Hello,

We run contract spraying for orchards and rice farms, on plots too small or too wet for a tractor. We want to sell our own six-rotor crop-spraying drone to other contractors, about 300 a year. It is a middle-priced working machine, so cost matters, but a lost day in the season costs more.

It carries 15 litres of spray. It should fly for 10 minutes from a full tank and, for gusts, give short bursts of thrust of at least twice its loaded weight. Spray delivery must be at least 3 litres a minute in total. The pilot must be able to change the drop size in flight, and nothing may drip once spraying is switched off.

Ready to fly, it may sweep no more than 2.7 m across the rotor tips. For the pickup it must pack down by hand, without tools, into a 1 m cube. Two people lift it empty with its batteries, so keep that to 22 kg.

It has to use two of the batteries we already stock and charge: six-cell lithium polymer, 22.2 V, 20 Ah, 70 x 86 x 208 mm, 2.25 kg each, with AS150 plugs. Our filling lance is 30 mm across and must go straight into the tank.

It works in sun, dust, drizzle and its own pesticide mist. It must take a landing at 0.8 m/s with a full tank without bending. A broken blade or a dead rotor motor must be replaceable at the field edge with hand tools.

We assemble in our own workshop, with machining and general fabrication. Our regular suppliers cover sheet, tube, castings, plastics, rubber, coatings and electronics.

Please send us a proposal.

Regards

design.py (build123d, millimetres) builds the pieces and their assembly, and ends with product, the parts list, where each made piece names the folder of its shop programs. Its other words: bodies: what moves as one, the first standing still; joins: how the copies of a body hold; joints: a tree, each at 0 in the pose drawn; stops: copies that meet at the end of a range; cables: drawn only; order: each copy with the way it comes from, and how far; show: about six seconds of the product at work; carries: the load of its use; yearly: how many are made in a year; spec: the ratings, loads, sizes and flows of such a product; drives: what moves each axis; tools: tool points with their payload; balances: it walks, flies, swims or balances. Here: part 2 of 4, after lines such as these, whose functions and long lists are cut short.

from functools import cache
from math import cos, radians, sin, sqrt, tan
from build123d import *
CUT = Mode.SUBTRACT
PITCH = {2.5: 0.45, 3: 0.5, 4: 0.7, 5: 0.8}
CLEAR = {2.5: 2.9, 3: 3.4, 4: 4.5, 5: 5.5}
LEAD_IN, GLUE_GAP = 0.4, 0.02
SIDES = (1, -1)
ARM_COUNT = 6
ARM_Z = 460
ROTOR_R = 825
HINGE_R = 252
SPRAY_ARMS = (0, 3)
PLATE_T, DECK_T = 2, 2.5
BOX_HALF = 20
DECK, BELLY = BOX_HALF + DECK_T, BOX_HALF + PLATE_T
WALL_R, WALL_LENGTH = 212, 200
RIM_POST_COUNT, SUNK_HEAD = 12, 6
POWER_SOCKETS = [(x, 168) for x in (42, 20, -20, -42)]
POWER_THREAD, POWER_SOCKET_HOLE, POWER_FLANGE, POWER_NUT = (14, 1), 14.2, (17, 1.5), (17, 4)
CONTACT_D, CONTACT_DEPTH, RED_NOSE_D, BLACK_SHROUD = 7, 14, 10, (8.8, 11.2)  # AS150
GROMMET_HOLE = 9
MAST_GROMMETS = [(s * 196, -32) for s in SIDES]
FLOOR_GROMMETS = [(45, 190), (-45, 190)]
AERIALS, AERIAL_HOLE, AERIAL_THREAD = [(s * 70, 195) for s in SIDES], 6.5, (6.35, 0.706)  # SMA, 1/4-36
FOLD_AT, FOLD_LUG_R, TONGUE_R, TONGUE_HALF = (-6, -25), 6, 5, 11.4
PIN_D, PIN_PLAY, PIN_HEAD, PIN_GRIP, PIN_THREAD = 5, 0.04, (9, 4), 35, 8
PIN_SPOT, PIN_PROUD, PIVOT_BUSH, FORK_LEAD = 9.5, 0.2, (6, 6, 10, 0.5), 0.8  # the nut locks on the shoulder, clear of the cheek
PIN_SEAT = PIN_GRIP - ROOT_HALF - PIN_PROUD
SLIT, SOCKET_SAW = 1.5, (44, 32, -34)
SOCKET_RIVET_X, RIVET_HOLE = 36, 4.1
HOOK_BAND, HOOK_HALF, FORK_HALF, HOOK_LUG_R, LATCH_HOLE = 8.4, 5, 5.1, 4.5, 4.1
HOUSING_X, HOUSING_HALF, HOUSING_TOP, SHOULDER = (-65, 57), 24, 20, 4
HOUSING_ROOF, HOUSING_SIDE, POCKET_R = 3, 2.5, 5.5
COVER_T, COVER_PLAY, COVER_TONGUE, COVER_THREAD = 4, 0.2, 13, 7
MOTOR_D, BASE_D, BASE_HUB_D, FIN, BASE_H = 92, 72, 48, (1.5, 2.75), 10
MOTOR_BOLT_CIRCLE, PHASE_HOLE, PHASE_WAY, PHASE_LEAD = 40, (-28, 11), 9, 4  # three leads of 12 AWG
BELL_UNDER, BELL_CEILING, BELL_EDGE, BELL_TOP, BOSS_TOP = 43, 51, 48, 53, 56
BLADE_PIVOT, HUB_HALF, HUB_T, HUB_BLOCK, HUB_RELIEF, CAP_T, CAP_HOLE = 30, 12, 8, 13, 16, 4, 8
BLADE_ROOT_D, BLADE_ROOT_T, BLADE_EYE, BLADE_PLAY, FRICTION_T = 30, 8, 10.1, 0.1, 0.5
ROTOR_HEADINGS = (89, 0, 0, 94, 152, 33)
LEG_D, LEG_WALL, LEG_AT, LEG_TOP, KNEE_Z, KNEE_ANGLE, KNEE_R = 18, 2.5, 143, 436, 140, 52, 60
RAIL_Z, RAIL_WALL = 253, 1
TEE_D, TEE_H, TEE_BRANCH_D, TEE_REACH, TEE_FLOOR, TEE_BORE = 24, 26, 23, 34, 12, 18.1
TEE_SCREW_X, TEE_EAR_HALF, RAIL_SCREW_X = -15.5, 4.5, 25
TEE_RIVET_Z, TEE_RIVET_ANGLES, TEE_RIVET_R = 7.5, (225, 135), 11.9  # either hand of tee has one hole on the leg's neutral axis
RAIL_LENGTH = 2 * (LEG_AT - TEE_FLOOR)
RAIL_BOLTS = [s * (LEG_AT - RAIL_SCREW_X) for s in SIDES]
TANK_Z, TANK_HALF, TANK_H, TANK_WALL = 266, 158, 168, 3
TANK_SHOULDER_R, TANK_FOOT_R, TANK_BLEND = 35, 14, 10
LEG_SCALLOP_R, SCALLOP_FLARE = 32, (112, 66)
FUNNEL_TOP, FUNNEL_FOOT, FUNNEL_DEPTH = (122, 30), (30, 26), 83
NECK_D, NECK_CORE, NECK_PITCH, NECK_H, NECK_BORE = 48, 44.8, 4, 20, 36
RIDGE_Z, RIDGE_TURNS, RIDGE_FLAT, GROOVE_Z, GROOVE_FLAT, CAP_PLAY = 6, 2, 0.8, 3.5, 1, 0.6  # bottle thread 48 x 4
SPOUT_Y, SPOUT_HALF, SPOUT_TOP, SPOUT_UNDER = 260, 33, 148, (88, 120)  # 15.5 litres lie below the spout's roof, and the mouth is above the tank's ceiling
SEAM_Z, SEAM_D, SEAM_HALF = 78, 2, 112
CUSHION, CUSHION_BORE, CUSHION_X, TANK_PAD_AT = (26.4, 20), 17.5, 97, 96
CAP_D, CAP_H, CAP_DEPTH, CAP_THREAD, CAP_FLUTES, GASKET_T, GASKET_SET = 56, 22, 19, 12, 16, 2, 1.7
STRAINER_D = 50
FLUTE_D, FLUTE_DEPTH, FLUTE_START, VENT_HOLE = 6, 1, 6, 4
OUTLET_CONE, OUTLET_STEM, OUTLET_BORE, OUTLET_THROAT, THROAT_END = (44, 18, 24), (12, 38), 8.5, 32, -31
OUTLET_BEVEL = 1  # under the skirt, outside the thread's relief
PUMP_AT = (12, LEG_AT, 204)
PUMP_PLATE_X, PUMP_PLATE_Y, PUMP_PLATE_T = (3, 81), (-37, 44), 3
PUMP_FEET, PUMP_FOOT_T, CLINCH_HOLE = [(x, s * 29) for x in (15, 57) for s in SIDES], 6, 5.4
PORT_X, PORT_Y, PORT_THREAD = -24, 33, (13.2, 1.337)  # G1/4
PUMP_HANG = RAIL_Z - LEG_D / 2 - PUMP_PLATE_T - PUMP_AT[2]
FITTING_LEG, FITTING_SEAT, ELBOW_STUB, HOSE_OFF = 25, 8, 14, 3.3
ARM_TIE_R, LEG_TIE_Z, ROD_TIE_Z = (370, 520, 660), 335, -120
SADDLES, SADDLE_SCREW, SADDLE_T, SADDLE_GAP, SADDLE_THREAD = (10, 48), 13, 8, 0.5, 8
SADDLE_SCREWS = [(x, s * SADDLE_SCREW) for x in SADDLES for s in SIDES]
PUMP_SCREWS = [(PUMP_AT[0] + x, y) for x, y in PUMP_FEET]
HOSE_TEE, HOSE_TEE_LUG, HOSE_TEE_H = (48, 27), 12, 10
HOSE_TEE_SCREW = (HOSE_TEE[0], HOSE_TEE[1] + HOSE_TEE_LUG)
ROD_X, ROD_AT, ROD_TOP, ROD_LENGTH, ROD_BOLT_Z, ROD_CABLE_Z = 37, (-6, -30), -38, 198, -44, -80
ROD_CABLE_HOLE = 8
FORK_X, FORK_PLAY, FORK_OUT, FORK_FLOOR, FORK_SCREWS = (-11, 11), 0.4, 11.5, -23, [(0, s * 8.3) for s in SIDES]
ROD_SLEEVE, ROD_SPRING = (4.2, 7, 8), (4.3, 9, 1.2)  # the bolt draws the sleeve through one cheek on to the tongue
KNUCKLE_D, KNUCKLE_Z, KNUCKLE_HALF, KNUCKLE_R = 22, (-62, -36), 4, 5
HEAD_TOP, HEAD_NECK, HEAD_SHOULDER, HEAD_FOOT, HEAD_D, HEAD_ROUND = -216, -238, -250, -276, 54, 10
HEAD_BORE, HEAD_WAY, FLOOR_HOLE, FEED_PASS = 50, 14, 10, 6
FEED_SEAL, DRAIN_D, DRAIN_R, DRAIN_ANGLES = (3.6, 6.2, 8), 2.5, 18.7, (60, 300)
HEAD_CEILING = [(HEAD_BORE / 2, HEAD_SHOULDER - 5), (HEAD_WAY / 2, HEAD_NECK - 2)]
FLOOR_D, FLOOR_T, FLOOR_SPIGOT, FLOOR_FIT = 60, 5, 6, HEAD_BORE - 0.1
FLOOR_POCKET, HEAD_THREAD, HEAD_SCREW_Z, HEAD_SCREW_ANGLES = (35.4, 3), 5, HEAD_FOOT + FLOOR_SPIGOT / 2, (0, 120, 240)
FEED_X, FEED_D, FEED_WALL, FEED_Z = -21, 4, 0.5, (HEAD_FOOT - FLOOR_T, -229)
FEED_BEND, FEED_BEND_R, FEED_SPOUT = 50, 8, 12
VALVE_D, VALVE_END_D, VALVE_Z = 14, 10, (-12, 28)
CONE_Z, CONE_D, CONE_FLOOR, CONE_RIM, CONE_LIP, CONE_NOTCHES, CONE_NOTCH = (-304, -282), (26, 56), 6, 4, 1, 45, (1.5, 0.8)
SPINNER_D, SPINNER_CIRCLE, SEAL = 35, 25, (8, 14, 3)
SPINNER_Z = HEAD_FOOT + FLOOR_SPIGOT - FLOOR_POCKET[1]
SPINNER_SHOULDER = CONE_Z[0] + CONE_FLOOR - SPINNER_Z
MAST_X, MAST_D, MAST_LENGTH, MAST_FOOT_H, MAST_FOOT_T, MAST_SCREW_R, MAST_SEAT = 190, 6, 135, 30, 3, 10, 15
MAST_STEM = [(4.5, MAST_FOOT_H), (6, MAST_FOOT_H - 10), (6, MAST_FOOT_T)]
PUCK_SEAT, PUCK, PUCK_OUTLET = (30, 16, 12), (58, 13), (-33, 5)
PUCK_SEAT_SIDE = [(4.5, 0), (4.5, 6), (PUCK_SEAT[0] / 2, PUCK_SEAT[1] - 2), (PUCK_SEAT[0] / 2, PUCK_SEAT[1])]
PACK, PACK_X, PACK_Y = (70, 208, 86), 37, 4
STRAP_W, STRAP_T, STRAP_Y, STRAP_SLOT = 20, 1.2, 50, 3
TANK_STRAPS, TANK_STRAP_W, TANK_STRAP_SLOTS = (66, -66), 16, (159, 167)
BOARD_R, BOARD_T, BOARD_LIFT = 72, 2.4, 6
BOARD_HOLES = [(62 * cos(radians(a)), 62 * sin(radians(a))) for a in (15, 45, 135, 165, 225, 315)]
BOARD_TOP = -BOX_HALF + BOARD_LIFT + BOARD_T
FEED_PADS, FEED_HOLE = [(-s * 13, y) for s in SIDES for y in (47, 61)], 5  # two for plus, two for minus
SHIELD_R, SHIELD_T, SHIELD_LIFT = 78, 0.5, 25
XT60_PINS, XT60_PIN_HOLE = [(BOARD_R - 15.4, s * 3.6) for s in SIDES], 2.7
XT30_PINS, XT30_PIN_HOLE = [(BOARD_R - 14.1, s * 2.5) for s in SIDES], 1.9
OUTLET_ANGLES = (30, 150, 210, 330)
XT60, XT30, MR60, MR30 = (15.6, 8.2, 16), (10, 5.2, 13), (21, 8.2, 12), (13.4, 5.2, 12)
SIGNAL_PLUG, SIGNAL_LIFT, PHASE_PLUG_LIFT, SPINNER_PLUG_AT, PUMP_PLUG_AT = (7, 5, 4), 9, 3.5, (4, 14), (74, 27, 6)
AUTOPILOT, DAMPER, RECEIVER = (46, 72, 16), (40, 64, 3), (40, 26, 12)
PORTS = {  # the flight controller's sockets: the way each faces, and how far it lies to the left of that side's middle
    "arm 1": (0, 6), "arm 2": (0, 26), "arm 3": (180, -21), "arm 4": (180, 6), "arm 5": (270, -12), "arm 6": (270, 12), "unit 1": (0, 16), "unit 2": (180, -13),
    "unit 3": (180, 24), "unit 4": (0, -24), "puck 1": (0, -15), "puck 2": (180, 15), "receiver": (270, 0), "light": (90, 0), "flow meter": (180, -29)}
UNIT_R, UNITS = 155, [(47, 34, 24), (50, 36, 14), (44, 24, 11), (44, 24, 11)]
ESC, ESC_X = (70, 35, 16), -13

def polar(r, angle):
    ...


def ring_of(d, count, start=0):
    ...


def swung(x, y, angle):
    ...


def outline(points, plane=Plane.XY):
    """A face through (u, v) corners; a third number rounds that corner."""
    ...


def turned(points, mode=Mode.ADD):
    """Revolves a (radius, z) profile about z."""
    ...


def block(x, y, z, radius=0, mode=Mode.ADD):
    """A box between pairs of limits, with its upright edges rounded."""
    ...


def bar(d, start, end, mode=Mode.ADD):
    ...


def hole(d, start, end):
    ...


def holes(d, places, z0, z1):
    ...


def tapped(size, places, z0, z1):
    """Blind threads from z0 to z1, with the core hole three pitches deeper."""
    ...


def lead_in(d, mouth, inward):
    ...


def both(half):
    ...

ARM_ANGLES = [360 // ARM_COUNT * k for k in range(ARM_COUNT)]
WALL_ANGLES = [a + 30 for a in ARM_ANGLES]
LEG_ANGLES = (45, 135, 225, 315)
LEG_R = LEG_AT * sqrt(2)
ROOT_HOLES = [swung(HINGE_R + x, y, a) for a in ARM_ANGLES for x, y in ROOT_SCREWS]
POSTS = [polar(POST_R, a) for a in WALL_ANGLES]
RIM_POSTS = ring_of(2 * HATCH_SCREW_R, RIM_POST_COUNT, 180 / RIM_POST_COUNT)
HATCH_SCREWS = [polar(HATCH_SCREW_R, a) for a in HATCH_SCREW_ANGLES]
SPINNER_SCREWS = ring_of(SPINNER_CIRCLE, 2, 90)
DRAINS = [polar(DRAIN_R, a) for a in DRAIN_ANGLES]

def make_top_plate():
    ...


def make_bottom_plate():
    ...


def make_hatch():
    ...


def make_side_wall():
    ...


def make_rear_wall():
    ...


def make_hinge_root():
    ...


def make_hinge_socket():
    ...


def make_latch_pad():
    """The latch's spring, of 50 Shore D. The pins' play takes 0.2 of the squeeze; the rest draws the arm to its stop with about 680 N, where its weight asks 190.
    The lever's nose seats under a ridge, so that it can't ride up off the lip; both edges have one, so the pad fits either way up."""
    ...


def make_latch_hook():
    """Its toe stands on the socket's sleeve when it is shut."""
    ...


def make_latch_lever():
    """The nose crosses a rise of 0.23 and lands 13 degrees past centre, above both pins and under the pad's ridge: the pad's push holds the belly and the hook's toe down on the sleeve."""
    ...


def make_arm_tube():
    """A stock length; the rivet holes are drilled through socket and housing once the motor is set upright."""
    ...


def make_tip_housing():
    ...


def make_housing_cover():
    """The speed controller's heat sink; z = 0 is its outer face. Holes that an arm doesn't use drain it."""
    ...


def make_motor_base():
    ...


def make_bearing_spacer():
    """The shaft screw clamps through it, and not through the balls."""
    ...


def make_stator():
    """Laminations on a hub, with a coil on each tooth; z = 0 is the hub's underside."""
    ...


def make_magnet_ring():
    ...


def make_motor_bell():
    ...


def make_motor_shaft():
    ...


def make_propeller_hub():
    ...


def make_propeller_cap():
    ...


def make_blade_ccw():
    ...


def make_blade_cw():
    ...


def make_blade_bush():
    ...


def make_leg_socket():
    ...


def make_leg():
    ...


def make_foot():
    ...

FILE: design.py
def make_rail():
    with BuildPart() as p:
        with BuildSketch(Plane.YZ):
            Circle(LEG_D / 2)
            Circle(LEG_D / 2 - RAIL_WALL, mode=CUT)
        extrude(amount=RAIL_LENGTH / 2, both=True)
        for x in RAIL_BOLTS:
            hole(CLEAR[3], (x, -LEG_D, 0), (x, LEG_D, 0))
    return p.part


def tee_core(end):
    """The rail's socket, with half a degree of draft; its floor follows the leg's collar."""
    with BuildPart() as p:
        add(Solid.make_cone(TEE_BORE / 2 - 0.01 * TEE_FLOOR, TEE_BORE / 2 + 0.01 * (end - TEE_FLOOR), end, Plane.YZ))
        holes(2 * TEE_FLOOR, [(0, 0)], *both(TEE_H))
    return p.part


def tee_blank():
    """The tee as moulded, parted at z = 0."""
    r, h, bore, core = TEE_D / 2, TEE_H / 2, TEE_BORE / 2, tee_core(TEE_REACH)
    with BuildPart() as p:
        turned([(0, -h), (r - 0.3, -h), (r, 0), (r - 0.3, h), (0, h)])
        bar(TEE_BRANCH_D, (0, 0, 0), (TEE_REACH, 0, 0))
        for s in SIDES:
            with BuildSketch(), Locations((TEE_SCREW_X + 1.5, 0)):
                Rectangle(12, 2 * TEE_EAR_HALF)
            extrude(amount=s * 5, taper=0.6)
        turned([(0, -h), (bore - 0.1, -h), (bore - 0.25, 0), (bore - 0.1, h), (0, h)], CUT)
        add(core, mode=CUT)
        slit = [(SLIT / 2 + 0.25, -h), (SLIT / 2, 0), (SLIT / 2 + 0.25, h)]
        extrude(outline(slit + [(-y, z) for y, z in slit[::-1]], Plane.YZ), -TEE_D, mode=CUT)
    return p.part


def make_rail_tee():
    blank = tee_blank()
    with BuildPart() as p:
        add(blank)
        holes(TEE_BORE, [(0, 0)], *both(TEE_H))
        for x in (TEE_SCREW_X, RAIL_SCREW_X):
            hole(CLEAR[3], (x, -TEE_D, 0), (x, TEE_D, 0))
        for a in TEE_RIVET_ANGLES:
            hole(RIVET_HOLE, (0, 0, TEE_RIVET_Z), (*polar(TEE_D, a), TEE_RIVET_Z))
    return p.part


# ---------------------------------------------------------------- tank
@cache
def tank_body(inset):
    """The tank's outside, or with its wall as inset the room inside."""
    half, (flare_z, flare_r) = TANK_HALF - inset, SCALLOP_FLARE
    with BuildPart() as scallop:
        r = LEG_SCALLOP_R + inset
        with BuildSketch(Plane.XZ):
            with BuildLine():
                flare = JernArc((r, flare_z), (0, 1), flare_r - inset, -65)
                Polyline(flare @ 1, (0, (flare @ 1).Y), (0, -10), (r, -10), (r, flare_z))
            make_face()
        revolve(axis=Axis.Z)
    with BuildPart() as spout:
        with BuildSketch(Plane.XY.offset(SPOUT_TOP - inset)):
            SlotCenterPoint((0, TANK_HALF), (0, SPOUT_Y), 2 * (SPOUT_HALF - inset))
        extrude(amount=-SPOUT_TOP)
        slope = Vector(0, SPOUT_UNDER[0] - SPOUT_UNDER[1], SPOUT_Y + SPOUT_HALF - TANK_HALF)
        split(bisect_by=Plane((0, TANK_HALF, SPOUT_UNDER[0]), z_dir=slope).offset(inset))
        fillet(spout.faces().sort_by(lambda f: f.normal_at().Z)[0].edges(), 12 - inset)
        fillet(spout.faces().sort_by(Axis.Z)[-1].edges(), 6 - inset)
    with BuildPart() as p:
        block(both(half), both(half), (inset, TANK_H - inset))
        fillet(p.edges().group_by(Axis.Z)[-1], TANK_SHOULDER_R - inset)
        fillet(p.edges().group_by(Axis.Z)[0], TANK_FOOT_R - inset)
        with PolarLocations(TANK_HALF * sqrt(2), 4, 45):
            add(scallop.part, mode=CUT)
        fillet(p.edges(Select.NEW), TANK_BLEND - inset)
        add(spout.part)
        fillet(p.edges(Select.NEW), 5 + inset)
        shift = inset * sqrt(1 + ((FUNNEL_TOP[0] - FUNNEL_FOOT[0]) / FUNNEL_DEPTH) ** 2) - inset * (FUNNEL_TOP[0] - FUNNEL_FOOT[0]) / FUNNEL_DEPTH
        for (size, corner), z in ((FUNNEL_TOP, 0), (FUNNEL_FOOT, -FUNNEL_DEPTH)):
            with BuildSketch(Plane.XY.offset(z + inset)):
                RectangleRounded(2 * (size - shift), 2 * (size - shift), corner - shift)
        loft()
        for y, z, way in ((0, -FUNNEL_DEPTH, -1), (SPOUT_Y, SPOUT_TOP, 1)):
            r, root = NECK_CORE / 2 - inset, 1 + inset
            neck = [(0, -inset - 1), (r + root + 0.5, -inset - 1), (r + root + 0.5, -inset), (r, -inset, root), (r, NECK_H - inset), (0, NECK_H - inset)]
            revolve(Pos(0, y, z) * outline([(u, way * v, *rest) for u, v, *rest in neck], Plane.XZ), Axis((0, y, 0), (0, 0, 1)))
    return p.part


def thread_turns(d, flat, start, count):
    """Single turns of a right-hand 60 degree trapezoid, from +y at the height start."""
    deep = (NECK_D - NECK_CORE) / 2 + 0.3
    foot = flat / 2 + deep * tan(radians(30))
    section = outline([(d / 2 - deep, -foot), (d / 2, -flat / 2), (d / 2, flat / 2), (d / 2 - deep, foot)], Plane.XZ)
    turn = Solid.sweep(section, Wire([Edge.make_helix(NECK_PITCH, NECK_PITCH, d / 2)]), is_frenet=True)
    return [Pos(0, 0, start + i * NECK_PITCH) * Rot(0, 0, 90) * turn for i in range(count)]


@cache
def tank_outside():
    body, ridge = tank_body(0), thread_turns(NECK_D, RIDGE_FLAT, RIDGE_Z, RIDGE_TURNS)
    with BuildPart() as p:
        add(body)
        for neck in (Pos(0, 0, -FUNNEL_DEPTH) * Rot(0, 180, 0), Pos(0, SPOUT_Y, SPOUT_TOP)):
            add([neck * turn for turn in ridge])
        for a in range(0, 360, 90):  # the seam round its waist
            bar(SEAM_D, *((*swung(TANK_HALF - SEAM_D / 4, y, a), SEAM_Z) for y in both(SEAM_HALF)))
    return p.part


def make_tank():
    outside, room = tank_outside(), tank_body(TANK_WALL)
    with BuildPart() as p:
        add(outside)
        add(room, mode=CUT)
        holes(NECK_BORE, [(0, 0)], -FUNNEL_DEPTH - NECK_H, -FUNNEL_DEPTH)
        holes(NECK_BORE, [(0, SPOUT_Y)], SPOUT_TOP, SPOUT_TOP + NECK_H)
    return p.part


def cap_inside(way, flutes_from):
    """Thread, relief, gasket seat and grip flutes of a cap whose mouth is at z = 0."""
    r, relief = (NECK_CORE + CAP_PLAY) / 2, NECK_D / 2 + 0.5
    turned([(u, way * v) for u, v in ((0, 0), (r, 0), (r, CAP_THREAD), (relief, CAP_THREAD), (relief, CAP_DEPTH), (0, CAP_DEPTH))], CUT)
    for turn in thread_turns(NECK_D + CAP_PLAY, GROOVE_FLAT, GROOVE_Z - 2 * NECK_PITCH, 5):
        add(Rot(0, 90 - 90 * way, 0) * turn, mode=CUT)
    holes(FLUTE_D, ring_of(CAP_D + FLUTE_D - 2 * FLUTE_DEPTH, CAP_FLUTES), way * flutes_from, way * CAP_H)


def make_filler_cap():
    with BuildPart() as p:
        turned([(0, 0), (CAP_D / 2, 0), (CAP_D / 2, CAP_H, 2), (0, CAP_H)])
        cap_inside(1, FLUTE_START)
        holes(VENT_HOLE, [(0, 0)], 0, CAP_H)
    return p.part


def outlet_profile():
    (wide, narrow, high), (stem_d, stem) = OUTLET_CONE, OUTLET_STEM
    end = -CAP_H - high - stem
    return [(stem_d / 2 - 0.6, end), (stem_d / 2, end + 0.6), (stem_d / 2, -CAP_H - high), (narrow / 2, -CAP_H - high), (wide / 2, -CAP_H), (CAP_D / 2, OUTLET_BEVEL - CAP_H), (CAP_D / 2, 0)]


def make_sump_outlet():
    with BuildPart() as p:
        turned([(0, outlet_profile()[0][1]), *outlet_profile(), (0, 0)])
        cap_inside(-1, 0)
        holes(OUTLET_BORE, [(0, 0)], 0, outlet_profile()[0][1])
        turned([(0, -CAP_DEPTH), (OUTLET_THROAT / 2, -CAP_DEPTH), (OUTLET_BORE / 2, THROAT_END), (0, THROAT_END)], CUT)
    return p.part


def make_pump_plate():
    with BuildPart() as p:
        block(PUMP_PLATE_X, PUMP_PLATE_Y, (0, PUMP_PLATE_T), 5)
        block((TANK_STRAPS[0] - 10, TANK_STRAPS[0] + 10), both(13), (0, PUMP_PLATE_T), 3, CUT)  # lets the tank strap pass
        block((SADDLES[0] + 7, SADDLES[1] - 7), both(18), (0, PUMP_PLATE_T), 5, CUT)
        holes(CLINCH_HOLE, PUMP_SCREWS, 0, PUMP_PLATE_T)
        holes(CLEAR[3], SADDLE_SCREWS + [HOSE_TEE_SCREW], 0, PUMP_PLATE_T)
    return p.part


def make_pump_saddle():
    """It stops short of the plate, so that its screws pinch the rail."""
    r, out, foot = LEG_D / 2, SADDLE_SCREW + 4, SADDLE_GAP - LEG_D / 2
    with BuildPart() as p:
        with BuildSketch(Plane.YZ):
            add(outline([(-out, foot), (out, foot), (out, r + 3, 9), (-out, r + 3, 9)]))
            SlotCenterPoint((0, -r), (0, 0), LEG_D, mode=CUT)
        extrude(amount=SADDLE_T / 2, both=True)
        tapped(3, [(0, s * SADDLE_SCREW) for s in SIDES], foot, foot + SADDLE_THREAD)
    return p.part


# ---------------------------------------------------------------- drop rod and atomiser
def make_rod_fork():
    (x0, x1), (px, pz) = FORK_X, ROD_AT
    with BuildPart() as p:
        extrude(outline([(x0, -HOUSING_TOP), (x0, pz - KNUCKLE_R, KNUCKLE_R), (x1, pz - KNUCKLE_R, 4), (x1, -HOUSING_TOP)], Plane.XZ), FORK_OUT, both=True)
        block(FORK_X, (-KNUCKLE_HALF, KNUCKLE_HALF + FORK_PLAY), (pz - KNUCKLE_R, FORK_FLOOR), mode=CUT)
        hole(LATCH_HOLE, (px, -FORK_OUT, pz), (px, FORK_OUT, pz))
        hole(ROD_SLEEVE[1] + 0.2, (px, 0, pz), (px, FORK_OUT, pz))
        tapped(3, FORK_SCREWS, -HOUSING_TOP, -HOUSING_TOP - COVER_THREAD)
    return p.part


def make_rod_knuckle():
    """The tongue's heel meets the fork's floor when the rod hangs plumb."""
    (px, pz), (z0, z1), r = ROD_AT, KNUCKLE_Z, KNUCKLE_D / 2
    with BuildPart() as p:
        extrude(outline([(-r, z1), (r, z1), (r, FORK_FLOOR), (4, FORK_FLOOR), (-3, pz + KNUCKLE_R), (-r, pz + KNUCKLE_R, KNUCKLE_R)], Plane.XZ), KNUCKLE_HALF, both=True)
        bar(KNUCKLE_D, (0, 0, z0), (0, 0, FORK_FLOOR), Mode.INTERSECT)
        bar(KNUCKLE_D, (0, 0, z0), (0, 0, z1))
        holes(TEE_BORE, [(0, 0)], z0, ROD_TOP)
        lead_in(TEE_BORE, (0, 0, z0), (0, 0, 1))
        hole(LATCH_HOLE, (px, -r, pz), (px, r, pz))
        hole(LATCH_HOLE, (-r, 0, ROD_BOLT_Z), (r, 0, ROD_BOLT_Z))
    return p.part


def make_drop_rod():
    with BuildPart() as p:
        with BuildSketch():
            Circle(LEG_D / 2)
            Circle(LEG_D / 2 - RAIL_WALL, mode=CUT)
        extrude(amount=-ROD_LENGTH)
        hole(LATCH_HOLE, (-LEG_D, 0, ROD_BOLT_Z - ROD_TOP), (LEG_D, 0, ROD_BOLT_Z - ROD_TOP))
        hole(ROD_CABLE_HOLE, (0, 0, ROD_CABLE_Z - ROD_TOP), (0, LEG_D, ROD_CABLE_Z - ROD_TOP))
    return p.part


def make_atomiser_head():
    neck, rod_end = KNUCKLE_D / 2, ROD_TOP - ROD_LENGTH
    with BuildPart() as p:
        turned([(TEE_BORE / 2, HEAD_TOP), (neck, HEAD_TOP), (neck, HEAD_NECK), (HEAD_D / 2, HEAD_SHOULDER, HEAD_ROUND), (HEAD_D / 2, HEAD_FOOT),
                (HEAD_BORE / 2, HEAD_FOOT), *HEAD_CEILING, (HEAD_WAY / 2, rod_end), (TEE_BORE / 2, rod_end)])
        lead_in(TEE_BORE, (0, 0, HEAD_TOP), (0, 0, -1))
        holes(FEED_PASS, [(FEED_X, 0)], HEAD_TOP, HEAD_SHOULDER - 5)
        for a in HEAD_SCREW_ANGLES:
            hole(CLEAR[2.5], (0, 0, HEAD_SCREW_Z), (*polar(HEAD_D, a), HEAD_SCREW_Z))
    return p.part


def make_atomiser_floor():
    """It carries the small motor, the lip seal and the feed tube, and drops out of the head when three screws are undone."""
    top, under = HEAD_FOOT + FLOOR_SPIGOT, HEAD_FOOT - FLOOR_T
    with BuildPart() as p:
        turned([(SEAL[1] / 2, under), (FLOOR_D / 2 - 1, under), (FLOOR_D / 2, under + 1), (FLOOR_D / 2, HEAD_FOOT - 1), (FLOOR_D / 2 - 1, HEAD_FOOT), (FLOOR_FIT / 2, HEAD_FOOT),
                (FLOOR_FIT / 2, top - LEAD_IN), (FLOOR_FIT / 2 - LEAD_IN, top), (FLOOR_POCKET[0] / 2, top), (FLOOR_POCKET[0] / 2, SPINNER_Z),
                (FLOOR_HOLE / 2, SPINNER_Z), (FLOOR_HOLE / 2, under + SEAL[2]), (SEAL[1] / 2, under + SEAL[2])])
        lead_in(SEAL[1], (0, 0, under), (0, 0, 1))
        holes(FEED_D + 0.1, [(FEED_X, 0)], under, top)
        holes(CLEAR[3], SPINNER_SCREWS, under, top)
        holes(DRAIN_D, DRAINS, under, top)
        for a in HEAD_SCREW_ANGLES:
            for d, deep in ((2.5, HEAD_THREAD), (2.5 - PITCH[2.5], HEAD_THREAD + 1)):
                hole(d, (*polar(FLOOR_FIT / 2, a), HEAD_SCREW_Z), (*polar(FLOOR_FIT / 2 - deep, a), HEAD_SCREW_Z))
    return p.part


def make_feed_tube():
    """Its spout is bent toward the shaft, so that the liquid lands in the middle of the cone and spreads round the rim."""
    straight = FEED_Z[1] - FEED_Z[0]
    with BuildPart() as p:
        with BuildLine(Plane.XZ):
            Line((0, straight), (0, 0))
            bend = CenterArc((FEED_BEND_R, 0), FEED_BEND_R, 180, FEED_BEND)
            PolarLine(bend @ 1, FEED_SPOUT, FEED_BEND - 90)
        with BuildSketch(Plane.XY.offset(straight)):
            Circle(FEED_D / 2)
            Circle(FEED_D / 2 - FEED_WALL, mode=CUT)
        sweep()
    return p.part


def make_spray_cone():
    (z0, z1), (d0, d1) = CONE_Z, CONE_D
    with BuildPart() as p:
        turned([(2.5, z0), (d0 / 2, z0), (d1 / 2, z1 - CONE_RIM), (d1 / 2, z1), (d1 / 2 - CONE_LIP, z1), (d0 / 2, z0 + CONE_FLOOR), (2.5, z0 + CONE_FLOOR)])
        with BuildSketch(Plane.XY.offset(z1)), PolarLocations(d1 / 2 - 1, CONE_NOTCHES):
            Rectangle(6, CONE_NOTCH[0])
        extrude(amount=-CONE_NOTCH[1], mode=CUT)
    return p.part


# ---------------------------------------------------------------- masts
def make_mast_foot():
    with BuildPart() as p:
        with BuildSketch() as cross:
            for angle in (0, 90):
                SlotCenterToCenter(2 * MAST_SCREW_R, 7, rotation=angle)
            fillet(cross.vertices().sort_by_distance((0, 0, 0))[:4], 4)
        extrude(amount=MAST_FOOT_T)
        turned([(0, MAST_FOOT_T), *MAST_STEM[::-1], (0, MAST_FOOT_H)])
        holes(MAST_D + 0.1, [(0, 0)], MAST_SEAT, MAST_FOOT_H)
        holes(CLEAR[2.5], ring_of(2 * MAST_SCREW_R, 4), 0, MAST_FOOT_T)
    return p.part


def make_mast_rod():
    with BuildPart() as p:
        bar(MAST_D, (0, 0, 0), (0, 0, MAST_LENGTH))
    return p.part


def make_puck_seat():
    d, high, deep = PUCK_SEAT
    with BuildPart() as p:
        turned([(0, 0), *PUCK_SEAT_SIDE, (0, high)])
        holes(MAST_D + 0.1, [(0, 0)], 0, deep)
    return p.part


# ---------------------------------------------------------------- board
def make_distribution_board():
    with BuildPart() as p:
        with BuildSketch():
            RegularPolygon(BOARD_R, 2 * ARM_COUNT, major_radius=False, rotation=15)
        extrude(amount=BOARD_T)
        holes(3.2, BOARD_HOLES, 0, BOARD_T)
        holes(FEED_HOLE, FEED_PADS, 0, BOARD_T)
        holes(XT60_PIN_HOLE, [swung(x, y, a) for a in ARM_ANGLES for x, y in XT60_PINS], 0, BOARD_T)
        holes(XT30_PIN_HOLE, [swung(x, y, a) for a in OUTLET_ANGLES for x, y in XT30_PINS], 0, BOARD_T)
    return p.part


# ---------------------------------------------------------------- bought parts
CAP_HEADS = {2.5: (4.5, 2), 3: (5.5, 2.5), 4: (7, 3), 5: (8.5, 4)}
BUTTON_HEADS = {2.5: (4.7, 1.5), 3: (5.7, 2), 4: (7.6, 2.5), 5: (9.5, 3)}
NUTS = {2.5: (5, 2, 2), 3: (5.5, 2.4, 4), 4: (7, 3.2, 5)}


@cache
def make_screw(size, length, button=False):
    """ISO 4762, or ISO 7380 with a button head."""
    head, key = (BUTTON_HEADS if button else CAP_HEADS)[size]
    r, high, tip = size / 2, size * (0.55 if button else 1), 0.12 * size
    crown = [(head / 2, 0.15 * high), (0.45 * head, 0.4 * high), (0.22 * head, high)] if button else [(head / 2, 0.9 * high), (0.45 * head, high)]
    with BuildPart() as p:
        turned([(0, -length), (r - tip, -length), (r, tip - length), (r, 0), (head / 2, 0), *crown, (0, high)])
        with BuildSketch(Plane.XY.offset(high)):
            RegularPolygon(key / 2, 6, major_radius=False)
        extrude(amount=-0.55 * high, mode=CUT)
    return p.part


def make_pivot_pin():
    """A shoulder screw."""
    r, (head_d, head_h), grip = (PIN_D - PIN_PLAY) / 2, PIN_HEAD, PIN_GRIP
    with BuildPart() as p:
        turned([(0, head_h), (head_d / 2 - 0.4, head_h), (head_d / 2, head_h - 0.4), (head_d / 2, 0), (r, 0), (r, -grip), (2, -grip),
                (2, -grip - PIN_THREAD + 0.5), (1.5, -grip - PIN_THREAD), (0, -grip - PIN_THREAD)])
        with BuildSketch(Plane.XY.offset(head_h)):
            RegularPolygon(1.25, 6, major_radius=False)
        extrude(amount=-2.5, mode=CUT)
    return p.part


@cache
def make_nut(size):
    flats, hexagon, high = NUTS[size]
    with BuildPart() as p:
        with BuildSketch():
            RegularPolygon(flats / 2, 6, major_radius=False)
        extrude(amount=hexagon)
        bar(0.9 * flats, (0, 0, 0), (0, 0, high))
        hole(size, (0, 0, 0), (0, 0, high))
    return p.part


@cache
def make_ring(bore, outside, thick):
    """Washers, spacers, gaskets, seals and bearing rings."""
    with BuildPart() as p:
        turned([(bore / 2, 0), (outside / 2, 0), (outside / 2, thick), (bore / 2, thick)])
    return p.part


def lathe_shape(*profile):
    with BuildPart() as p:
        turned(profile)
    return p.part


def make_tank_cushion():
    return make_ring(CUSHION_BORE, *CUSHION)


@cache
def make_blind_rivet(grip):
    return lathe_shape((0.8, 1.3), (2.5, 1.1), (4, 0.3), (4, 0), (2, 0), (2, -grip), (2.7, -grip), (2.7, -grip - 1), (1.8, -grip - 2), (0.8, -grip - 2))


def make_pivot_bush():
    d, length, flange_d, flange_t = PIVOT_BUSH
    r, end = d / 2 + 0.02, flange_t - length
    return lathe_shape((PIN_D / 2, end), (r - 0.2, end), (r, end + 0.5), (r, 0), (flange_d / 2, 0), (flange_d / 2, flange_t), (PIN_D / 2, flange_t))


def make_sunk_screw():
    with BuildPart() as p:
        turned([(0, -8), (1.2, -8), (1.5, -7.7), (1.5, 1.5 - SUNK_HEAD / 2), (SUNK_HEAD / 2, 0), (0, 0)])
        with BuildSketch():
            RegularPolygon(1, 6, major_radius=False)
        extrude(amount=-1.2, mode=CUT)
    return p.part


def make_press_nut():
    return lathe_shape((1.5, -1.5), (2.14, -1.5), (2.14, 0), (2.78, 0), (2.78, 1.5), (1.5, 1.5))  # the knurl is drawn at its root


def make_clinch_nut():
    return lathe_shape((2, -0.9), (CLINCH_HOLE / 2, -0.9), (CLINCH_HOLE / 2, 0), (3.95, 0), (3.95, 2), (2, 2))


@cache
def make_hexagon(bore, flats, high):
    """Standoffs and panel nuts."""
    with BuildPart() as p:
        with BuildSketch():
            RegularPolygon(flats / 2, 6, major_radius=False)
            Circle(bore / 2, mode=CUT)
        extrude(amount=high)
    return p.part


@cache
def make_grommet(bore, seat, panel):
    way, r, lip = bore / 2, seat / 2, seat / 2 + 1.5
    return lathe_shape((way, -1.2), (lip, -1.2), (lip, 0), (r, 0), (r, panel), (lip, panel), (lip, panel + 1.2), (way, panel + 1.2))


def make_rod_grommet():
    """As it lies round the wall of the drop rod."""
    r = LEG_D / 2
    with BuildPart() as p:
        for inner in (r, r - RAIL_WALL - 1):
            turned([(inner, -r), (inner + 1, -r), (inner + 1, r), (inner, r)])
        bar(ROD_CABLE_HOLE + 2.5, (0, 0, 0), (0, LEG_D, 0), Mode.INTERSECT)
        bar(ROD_CABLE_HOLE, (0, r - RAIL_WALL - 1.5, 0), (0, r + 0.1, 0))
        hole(3.5, (0, 0, 0), (0, LEG_D, 0))
    return p.part


def make_drip_valve():
    """Push-in ends for the feed tube and the hose; its sprung poppet holds 0.3 bar, where the full tank gives 0.02."""
    r, end, (low, high), collet = VALVE_D / 2, VALVE_END_D / 2, VALVE_Z, FEED_D / 2 - 0.01
    return lathe_shape((collet, low), (end, low), (end, -1), (r, 1), (r, 15), (end, 17), (end, high), (3, high), (3, 16), (1.5, 16), (1.5, 0), (collet, 0))


def make_aerial():
    r = AERIAL_THREAD[0] / 2
    return lathe_shape((0, 7), (r, 7), (r, 0), (4.5, 0), (4.5, -14), (3, -18), (3, -70, 2), (0, -70))


def make_lead_sleeve():
    way, r, length = PHASE_WAY / 2, PHASE_HOLE[1] / 2, BASE_H + HOUSING_ROOF + 1
    return lathe_shape((way, -length), (r - 0.3, -length), (r, 1 - length), (r, 0), (r + 1.5, 0), (r + 1.5, 1), (way, 1))


def make_tank_pad():
    return lathe_shape((0, 0), (10, 0), (10, -4.5), (0, -4.5))


def make_post():
    with BuildPart() as p:
        with BuildSketch():
            RegularPolygon(2.75, 6, major_radius=False)
        extrude(amount=BOX_HALF, both=True)
        for s in SIDES:
            holes(3, [(0, 0)], s * BOX_HALF, s * 10)
    return p.part


@cache
def make_case(length, width, high):
    """A potted or boxed electronic unit."""
    with BuildPart() as p:
        block(both(length / 2), both(width / 2), (0, high), 3)
        chamfer(p.edges().group_by(Axis.Z)[-1], 0.8)
    return p.part


def make_status_light():
    case = make_case(26, 26, 8)
    with BuildPart() as p:
        add(case)
        with Locations((0, 0, 5)):
            Sphere(4.5)
        block((-13, -10), both(4), (2.5, 5.5), mode=CUT)  # USB socket
    return p.part


def make_board_socket(width, high, length):
    """A right-angle XT socket whose mouth is at x = 0; the bevelled side keys it."""
    w, h = width / 2, high
    with BuildPart() as p:
        block((-length, 0), both(w), (0, h))
        extrude(keyed(w - 1, h), -7, mode=CUT)
    return p.part


def keyed(w, h):
    return outline([(-w, 1), (w - 1, 1), (w, 2), (w, h - 2), (w - 1, h - 1), (-w, h - 1)], Plane.YZ)


def make_lead_plug(width, high, length):
    with BuildPart() as p:
        block((0, length), both(width / 2), (0, high))
        extrude(keyed(width / 2 - 0.98, high), -7)
    return p.part


def port_place(name):
    """A socket's mouth on the flight controller; x points out of it."""
    angle, left = PORTS[name]
    return Rot(0, 0, angle) * Pos(AUTOPILOT[angle // 90 % 2] / 2, left, SIGNAL_LIFT)


def make_socketed_case(size, plug, mouths):
    case = make_case(*size)
    with BuildPart() as p:
        add(case)
        for at in mouths:
            extrude(at * keyed(plug[0] / 2 - 1, plug[1]), -7, mode=CUT)
    return p.part


def power_socket(*well):
    r, (flange_d, top) = POWER_THREAD[0] / 2, POWER_FLANGE
    return lathe_shape((flange_d / 2, top), (flange_d / 2, 0), (r, 0), (r, -19), (0, -19), *((d / 2, top - deep) for d, deep in well))


def make_red_socket():
    """A pin sunk in a well: it takes only the red plug's nose."""
    return power_socket((0, 2), (CONTACT_D, 2), (CONTACT_D, CONTACT_DEPTH), (RED_NOSE_D, CONTACT_DEPTH), (RED_NOSE_D, 0))


def make_black_socket():
    """A sleeve in an insulating post: it takes only the black plug's shroud."""
    post, well = BLACK_SHROUD
    return power_socket((0, CONTACT_DEPTH), (CONTACT_D, CONTACT_DEPTH), (CONTACT_D, 0), (post, 0), (post, CONTACT_DEPTH), (well, CONTACT_DEPTH), (well, 0))


def power_plug(*nose):
    ribs = [point for z in (8, 12, 16, 20) for point in ((6.5, z - 1), (5.9, z), (6.5, z + 1))]
    return lathe_shape(*((d / 2, -deep) for d, deep in nose), (6.5, 0), *ribs, (6.5, 26), (4.5, 32), (0, 32))


def make_red_plug():
    """The live sleeve lies inside an insulating nose."""
    end, nose = CONTACT_DEPTH - 0.5, RED_NOSE_D + 0.04
    return power_plug((0, 1), (CONTACT_D, 1), (CONTACT_D, end), (nose - 1, end), (nose, end - 0.5), (nose, 0))


def make_black_plug():
    """The live pin ends 3 inside its shroud."""
    end, bore, shroud = CONTACT_DEPTH - 0.5, BLACK_SHROUD[0] + 0.2, BLACK_SHROUD[1] + 0.04
    return power_plug((0, end - 3), (CONTACT_D, end - 3), (CONTACT_D, -0.5), (bore, -0.5), (bore, end), (shroud - 1, end), (shroud, end - 0.5), (shroud, 0))


def pack_cells(play):
    w, length, high = PACK
    with BuildSketch(Plane.XZ) as end, Locations((0, high / 2)):
        RectangleRounded(w - 16, high - 18, 14)
    return end.sketch, length / 2 - play


def make_pack_cells():
    with BuildPart() as p:
        extrude(*pack_cells(1), both=True)
    return p.part


def make_pack_wrap():
    w, length, high = PACK
    with BuildPart() as p:
        block(both(w / 2), both(length / 2), (0, high))
        fillet(p.edges(), 5)
        extrude(*pack_cells(0), both=True, mode=CUT)
    return p.part


def make_balance_lead():
    """The pack's seven-way ribbon and white plug."""
    y, z = PACK[1] / 2, PACK[2] - 7
    with BuildPart() as p:
        with BuildSketch(Plane.YZ.offset(-5.5)):
            with Locations((y, z - 26)):
                Circle(27)
                Circle(25.4, mode=CUT)
                Rectangle(27, 27, align=(Align.MIN, Align.MIN), mode=Mode.INTERSECT)
            with Locations((y + 26.2, z - 26)):
                Rectangle(1.6, 24, align=(Align.CENTER, Align.MAX))
        extrude(amount=11)
        block(both(10), (y + 23.5, y + 29), (z - 59, z - 50))
    return p.part


def make_pack_strap():
    w, _, high = PACK
    with BuildPart() as p:
        with BuildSketch(Plane.XZ):
            for grow, mode in ((STRAP_T, Mode.ADD), (0, CUT)):
                x, under = w / 2 + grow, -PLATE_T - grow
                add(outline([(-x, under), (x, under), (x, high + grow, 5 + grow), (-x, high + grow, 5 + grow)]), mode=mode)
        extrude(amount=STRAP_W / 2, both=True)
        block((5 - w / 2, -8), both(STRAP_W / 2), (high + STRAP_T, high + 2 * STRAP_T), 8)  # the lapped end
    return p.part


def make_tank_strap():
    """An eye round the rear rail, a run up the tank's back, and an eye through the bottom plate."""
    back, plate, t = TANK_HALF - LEG_AT, ARM_Z - BELLY - RAIL_Z, STRAP_T
    y0, y1 = TANK_STRAP_SLOTS[0] + STRAP_SLOT / 2 - LEG_AT, TANK_STRAP_SLOTS[1] - STRAP_SLOT / 2 - LEG_AT
    run = [(LEG_D / 2, -1), (back, TANK_Z - RAIL_Z + 11), (back, plate - 30), (y0 - t, plate - 1)]
    with BuildPart() as p:
        with BuildSketch(Plane.YZ):
            Circle(LEG_D / 2 + t)
            add(outline(run + [(y + t, z) for y, z in run[::-1]]))
            Circle(LEG_D / 2, mode=CUT)
            with Locations(((y0 + y1) / 2, plate + PLATE_T / 2)):
                Rectangle(y1 - y0 + 2 * t, PLATE_T + 2 * t)
                Rectangle(y1 - y0, PLATE_T, mode=CUT)
        extrude(amount=TANK_STRAP_W / 2, both=True)
    return p.part


@cache
def make_cable_tie(tube):
    """Round a tube on z, and a 6 mm hose beside it toward +x."""
    with BuildPart() as p:
        with BuildSketch():
            for grow, mode in ((1, Mode.ADD), (0, CUT)):
                big, small, apart = tube / 2 + grow, 3.2 + grow, tube / 2 + HOSE_OFF
                c = (big - small) / apart
                s = sqrt(1 - c * c)
                Circle(big, mode=mode)
                add(outline([(big * c, -big * s), (apart + small * c, -small * s), (apart + small * c, small * s), (big * c, big * s)]), mode=mode)
                with Locations((apart, 0)):
                    Circle(small, mode=mode)
            with Locations((apart + 5.5, 0)):
                Rectangle(4, 4)
        extrude(amount=2, both=True)
    return p.part


def make_puck():
    r, high = PUCK[0] / 2, PUCK[1]
    with BuildPart() as p:
        turned([(0, 0), (r - 6, 0), (r, 4, 2), (r - 2, 9, 3), (r - 10, high - 1), (r - 10, high - 1.5), (r - 11, high - 1.5), (r - 11, high - 0.8), (0, high)])
        bar(7, (0, 8 - r, PUCK_OUTLET[1]), (0, *PUCK_OUTLET))
    return p.part


def make_strainer():
    """A screened basket whose rubber rim is the sump's gasket."""
    with BuildPart() as p:
        turned([(13, 0), (STRAINER_D / 2, 0), (STRAINER_D / 2, GASKET_T), (15, GASKET_T), (13, 22), (0, 22), (0, 21), (12, 21)])
        with PolarLocations(14, 12), Locations((0, 0, 11)):
            Box(8, 3, 15, mode=CUT)  # windows, covered by a screen with 0.3 mm openings
    return p.part


PUMP_SOCKET = Plane(PUMP_PLUG_AT, x_dir=(0, 0, 1), z_dir=(0, 1, 0)).offset(-XT30[1] / 2).location

def make_pump_motor():
    with BuildPart() as p:
        bar(48, (0, 0, 0), (80, 0, 0))
        chamfer(p.edges().sort_by(Axis.X)[-1], 5)
        for x, _ in PUMP_FEET[::2]:
            block((x - 7, x + 7), both(35), (PUMP_HANG - PUMP_FOOT_T, PUMP_HANG), 5)
            block((x - 7, x + 7), both(21), (17, PUMP_HANG))
            block((x - 7, x + 7), both(16), (26, PUMP_HANG), mode=CUT)
        holes(CLEAR[4], PUMP_FEET, PUMP_HANG - PUMP_FOOT_T, PUMP_HANG)
        x, y, z = PUMP_PLUG_AT
        block((x - 6, x + 6), (20, y + 4), (z - 12, z), 1)
        extrude(PUMP_SOCKET * keyed(XT30[0] / 2 - 1, XT30[1]), -7, mode=CUT)
        with BuildSketch(Plane.YZ.offset(3)), PolarLocations(24, 12, 200, 140, endpoint=True):  # air slots
            Rectangle(3, 2)
        extrude(amount=4, mode=CUT)
        hole(32, (8, 0, 0), (68, 0, 0))
        hole(6.05, (0, 0, 0), (76, 0, 0))
    return p.part


def make_pump_head():
    with BuildPart() as p:
        with BuildSketch(Plane.YZ):
            RectangleRounded(46, 50, 8)
        extrude(amount=-48)
        bar(21, (PORT_X, -PORT_Y, 0), (PORT_X, PORT_Y, 0))
        for s in SIDES:  # the bosses of its tie screws, and the heads of the valve covers' screws
            bar(8, (0, s * 25, 0), (-12, s * 25, 0))
            for x in (-6, -24, -42):
                bar(5, (x, s * 12, -26.5), (x, s * 12, 26.5))
        hole(8, (PORT_X, -PORT_Y, 0), (PORT_X, PORT_Y, 0))
        for s in SIDES:
            hole(PORT_THREAD[0], (PORT_X, s * PORT_Y, 0), (PORT_X, s * (PORT_Y - 11), 0))
        hole(20, (0, 0, 0), (-11, 0, 0))
    return p.part


def make_pump_switch():
    with BuildPart() as p:
        with BuildSketch(Plane.YZ.offset(-48)):
            RectangleRounded(30, 32, 4)
        extrude(amount=-20)
        bar(5, (-68, 0, 0), (-73, 0, 0))
    return p.part


def make_pump_rotor():
    """Armature, shaft and the eccentric that works the diaphragm."""
    with BuildPart() as p:
        bar(6, (-9, 0, 0), (75.9, 0, 0))
        bar(30, (8.1, 0, 0), (60, 0, 0))
        bar(14, (-9, 0, 1.5), (-2, 0, 1.5))
    return p.part


def push_in_leg(way):
    """One leg of a 12 mm push-in fitting, from the origin."""
    bar(21, Vector(way) * 8, Vector(way) * FITTING_LEG)
    bar(17, (0, 0, 0), Vector(way) * 8)


def push_in_bore(way):
    hole(11.9, Vector(way) * FITTING_SEAT, Vector(way) * FITTING_LEG)
    hole(9, Vector(way) * -4, Vector(way) * FITTING_SEAT)


def make_sump_elbow():
    with BuildPart() as p:
        Sphere(10)
        for step in (push_in_leg, push_in_bore):
            for way in ((0, 0, 1), (0, 1, 0)):
                step(way)
    return p.part


def make_pump_elbow():
    with BuildPart() as p:
        Sphere(10)
        push_in_leg((0, 0, 1))
        bar(16, (0, 0, 0), (0, ELBOW_STUB, 0))
        bar(PORT_THREAD[0], (0, 0, 0), (0, ELBOW_STUB + 9, 0))
        push_in_bore((0, 0, 1))
        hole(8, (0, 0, 0), (0, ELBOW_STUB + 9, 0))
    return p.part


def make_flow_meter():
    return lathe_shape((3, 0), (6, 0), (6, 23), (12, 23, 2), (12, 45, 2), (7, 45), (7, 56), (3, 56))


def make_hose_tee():
    with BuildPart() as p:
        bar(13, (-19, 0, HOSE_TEE_H), (19, 0, HOSE_TEE_H))
        bar(12, (0, 0, HOSE_TEE_H), (0, 0, HOSE_TEE_H + 19))
        block(both(4), (-4, HOSE_TEE_LUG + 4), (0, 6), 3)
        holes(CLEAR[3], [(0, HOSE_TEE_LUG)], 0, 6)
        hole(6, (-19, 0, HOSE_TEE_H), (19, 0, HOSE_TEE_H))
        hole(8, (0, 0, HOSE_TEE_H), (0, 0, HOSE_TEE_H + 19))
    return p.part


def make_spinner_stator():
    """The atomiser motor's foot, bearing tube and winding; z = 0 is its mounting face."""
    with BuildPart() as p:
        turned([(4.025, 0), (SPINNER_D / 2, 0), (SPINNER_D / 2, 6), (7, 6), (7, 8), (14, 8), (14, 16), (7, 16), (7, 17), (4.025, 17)])
        holes(3, SPINNER_SCREWS, 0, 6)
    return p.part


def make_spinner_rotor():
    r = SPINNER_D / 2
    return lathe_shape((0, SPINNER_SHOULDER - 9), (2.5, SPINNER_SHOULDER - 9), (2.5, SPINNER_SHOULDER), (4, SPINNER_SHOULDER), (4, -1), (4.7, -1), (4.7, -0.05), (4, -0.05),
                       (4, 17.05), (14.5, 17.05), (14.5, 7), (r, 7), (r, 18), (r - 1, 19), (0, 19))


# ---------------------------------------------------------------- places
UP, DOWN = (0, 0, 1), (0, 0, -1)
X, Y, NEG_X, NEG_Y = (1, 0, 0), (0, 1, 0), (-1, 0, 0), (0, -1, 0)


def facing(point, way):
    """A place whose z points that way."""
    return Plane(point, z_dir=way).location


BODY = Pos(0, 0, ARM_Z)
ARMS = [BODY * Rot(0, 0, a) for a in ARM_ANGLES]
HINGES = [arm * Pos(HINGE_R, 0, 0) for arm in ARMS]
TIPS = [arm * Pos(ROTOR_R, 0, 0) for arm in ARMS]
MOTORS = [tip * Pos(0, 0, HOUSING_TOP) for tip in TIPS]
ROTORS = [motor * Rot(0, 0, heading - a) for motor, heading, a in zip(MOTORS, ROTOR_HEADINGS, ARM_ANGLES)]
HUBS = [rotor * Pos(0, 0, BOSS_TOP) for rotor in ROTORS]
BLADES = [hub * Rot(0, 0, a) * Pos(BLADE_PIVOT, 0, HUB_T + FRICTION_T + BLADE_ROOT_T / 2) for hub in HUBS for a in (0, 180)]
RODS = [TIPS[k] * Pos(ROD_X, 0, 0) for k in SPRAY_ARMS]
WALLS = {a: BODY * Rot(0, 0, a) * Plane.YZ.offset(WALL_R - PLATE_T / 2).location for a in WALL_ANGLES}
LEGS = [Rot(0, 0, a) * Pos(LEG_R, 0, LEG_TOP) for a in LEG_ANGLES]
RAILS = [Rot(0, 0, a) * Pos(0, LEG_AT, RAIL_Z - drop) for a, drop in ((0, 0), (180, 0), (90, TEE_H), (270, TEE_H))]
TEES = [rail * Rot(0, 0, a) * Pos(-LEG_AT, 0, 0) for rail in RAILS for a in (0, 180)]
MASTS = [BODY * Pos(s * MAST_X, 0, DECK) for s in SIDES]
PACKS = [BODY * Pos(s * PACK_X, PACK_Y, DECK + PLATE_T) for s in SIDES]
POLES_AT = [BODY * Pos(x, y, DECK) for x, y in POWER_SOCKETS]
OUTLETS = [BODY * Rot(0, 0, a) for a in OUTLET_ANGLES]
BOARD_EDGE, UNIT = Pos(BOARD_R, 0, BOARD_TOP), Pos(UNIT_R, 0, -BOX_HALF)
FRONT = BODY * Rot(0, 0, 270)
PILOT_BOX = BODY * Pos(0, 0, BOARD_TOP + DAMPER[2])
SHIELD = BODY * Pos(0, 0, BOARD_TOP + SHIELD_LIFT)
CONTROLLERS = [tip * Pos(ESC_X, 0, COVER_T - HOUSING_TOP) for tip in TIPS]
PHASE_SOCKET = Pos(ESC[0] / 2, 0, PHASE_PLUG_LIFT)
SPINNER_SOCKETS = [TIPS[k] * Pos(SPINNER_PLUG_AT[0], s * SPINNER_PLUG_AT[1], COVER_T - HOUSING_TOP + ESC[2]) for s, k in zip(SIDES, SPRAY_ARMS)]
PUMP = Pos(*PUMP_AT)
PUMP_PLATE = Pos(0, LEG_AT, RAIL_Z - LEG_D / 2 - PUMP_PLATE_T)
PUMP_ELBOWS = [PUMP * Pos(PORT_X, -PORT_Y - ELBOW_STUB, 0) * Rot(0, 180, 0), PUMP * Pos(PORT_X, PORT_Y + ELBOW_STUB, 0) * Rot(0, 0, 180)]
CAP_SEAT = NECK_H + GASKET_SET - CAP_DEPTH
FILLER = Pos(0, SPOUT_Y, TANK_Z + SPOUT_TOP + CAP_SEAT)
SUMP = Pos(0, 0, TANK_Z - FUNNEL_DEPTH - CAP_SEAT)
SUMP_ELBOW = SUMP * Pos(0, 0, outlet_profile()[0][1] - FITTING_SEAT)
FLOW_METER = PUMP_ELBOWS[1] * Pos(0, 0, FITTING_SEAT)
TEE_FITTING = PUMP_PLATE * Pos(*HOSE_TEE, PUMP_PLATE_T)
ARM_TIES = [[BODY * Plane((s * r, 0, 0), x_dir=(0, 1, -1), z_dir=(s, 0, 0)).location for r in ARM_TIE_R] for s in SIDES]
LEG_TIES = [Plane((s * LEG_AT, LEG_AT, LEG_TIE_Z), x_dir=(s, 1, 0)).location for s in SIDES]
ROD_TIES = [Plane((s * (ROTOR_R + ROD_X), 0, ARM_Z + ROD_TIE_Z), x_dir=(-s, 1, 0), z_dir=DOWN).location for s in SIDES]
PUCK_SEAT_Z = MAST_SEAT + MAST_LENGTH - PUCK_SEAT[2]


def across(point, y):
    return point[0], y, point[1]


if __name__ == "__main__":
    wall, root, socket, pin, hook, lever, tube = make_side_wall(), make_hinge_root(), make_hinge_socket(), make_pivot_pin(), make_latch_hook(), make_latch_lever(), make_arm_tube()
    housing, cover, base, stator, magnets, bell, shaft = make_tip_housing(), make_housing_cover(), make_motor_base(), make_stator(), make_magnet_ring(), make_motor_bell(), make_motor_shaft()
    hub, cap, blade_ccw, blade_cw, bush = make_propeller_hub(), make_propeller_cap(), make_blade_ccw(), make_blade_cw(), make_blade_bush()
    leg_socket, leg, foot, rail, tee, saddle = make_leg_socket(), make_leg(), make_foot(), make_rail(), make_rail_tee(), make_pump_saddle()
    fork, knuckle, rod, head, floor, feed, cone = make_rod_fork(), make_rod_knuckle(), make_drop_rod(), make_atomiser_head(), make_atomiser_floor(), make_feed_tube(), make_spray_cone()
    mast_foot, mast_rod, puck_seat, puck = make_mast_foot(), make_mast_rod(), make_puck_seat(), make_puck()
    rivet, press_nut, sleeve, pad, post, elbow = make_blind_rivet(4.3), make_press_nut(), make_lead_sleeve(), make_tank_pad(), make_post(), make_pump_elbow()
    cells, wrap, balance, pivot_bush, latch_pad, sunk_screw = make_pack_cells(), make_pack_wrap(), make_balance_lead(), make_pivot_bush(), make_latch_pad(), make_sunk_screw()
    red_socket, black_socket, red_plug, black_plug, aerial = make_red_socket(), make_black_socket(), make_red_plug(), make_black_plug(), make_aerial()
    controller, mr60_plug, signal_plug = make_socketed_case(ESC, MR60, [PHASE_SOCKET]), make_lead_plug(*MR60), make_lead_plug(*SIGNAL_PLUG)
    mr30_socket, mr30_plug = make_board_socket(*MR30), make_lead_plug(*MR30)
    pack_strap, tank_strap, spinner_stator, spinner_rotor = make_pack_strap(), make_tank_strap(), make_spinner_stator(), make_spinner_rotor()
    standoff, clinch_nut, spacer, rod_grommet, valve = make_hexagon(3, 5.5, BOARD_LIFT), make_clinch_nut(), make_bearing_spacer(), make_rod_grommet(), make_drip_valve()
    xt60_socket, xt60_plug, xt30_socket, xt30_plug = make_board_socket(*XT60), make_lead_plug(*XT60), make_board_socket(*XT30), make_lead_plug(*XT30)
    assembly = Compound(children=[
        BODY * Pos(0, 0, -BELLY) * make_bottom_plate(),  # Bottom plate-1
        BODY * Pos(0, 0, BOX_HALF) * make_top_plate(),  # Top plate-1
        BODY * Pos(0, 0, DECK) * make_hatch(),  # Hatch-1
        *[at * wall for a, at in WALLS.items() if a != 90],  # Side wall
        WALLS[90] * make_rear_wall(),  # Rear wall-1
        *[BODY * Pos(x, y) * post for x, y in POSTS + RIM_POSTS],  # Post
        *[BODY * Pos(x, y, DECK) * make_screw(3, 8) for x, y in ROOT_HOLES + POSTS],  # Deck screw
        *[BODY * facing((x, y, -BELLY), DOWN) * make_screw(3, 8) for x, y in ROOT_HOLES + POSTS + RIM_POSTS],  # Floor screw
        *[BODY * Pos(x, y, DECK) * sunk_screw for x, y in RIM_POSTS],  # Rim screw
        *[BODY * facing((x, y, BOX_HALF), DOWN) * press_nut for x, y in HATCH_SCREWS],  # Press nut
        *[BODY * Pos(x, y, DECK + PLATE_T) * make_screw(3, 6) for x, y in HATCH_SCREWS],  # Hatch screw
        *[BODY * Pos(x, y, BOX_HALF) * make_grommet(6, GROMMET_HOLE, DECK_T) for x, y in MAST_GROMMETS],  # Deck grommet
        *[BODY * Pos(x, y, -BELLY) * make_grommet(6, GROMMET_HOLE, PLATE_T) for x, y in FLOOR_GROMMETS],  # Grommet
        *[BODY * Pos(x, y, -BELLY) * aerial for x, y in AERIALS],  # Aerial
        *[BODY * Pos(x, y, -BOX_HALF) * make_hexagon(AERIAL_THREAD[0], 8, 2) for x, y in AERIALS],  # Aerial nut
        *[at * root for at in HINGES],  # Hinge root
        *[at * socket for at in HINGES],  # Hinge socket
        *[at * facing(across(FOLD_AT, PIN_SEAT), Y) * pin for at in HINGES],  # Pivot pin
        *[at * facing(across(FOLD_AT, PIN_SEAT - PIN_GRIP), NEG_Y) * make_ring(4.3, 9, 0.8) for at in HINGES],  # Pivot washer
        *[at * facing(across(FOLD_AT, PIN_SEAT - PIN_GRIP - 0.8), NEG_Y) * make_nut(4) for at in HINGES],  # Pivot nut
        *[at * facing(across(FOLD_AT, s * TONGUE_HALF), (0, s, 0)) * pivot_bush for at in HINGES for s in SIDES],  # Pivot bush
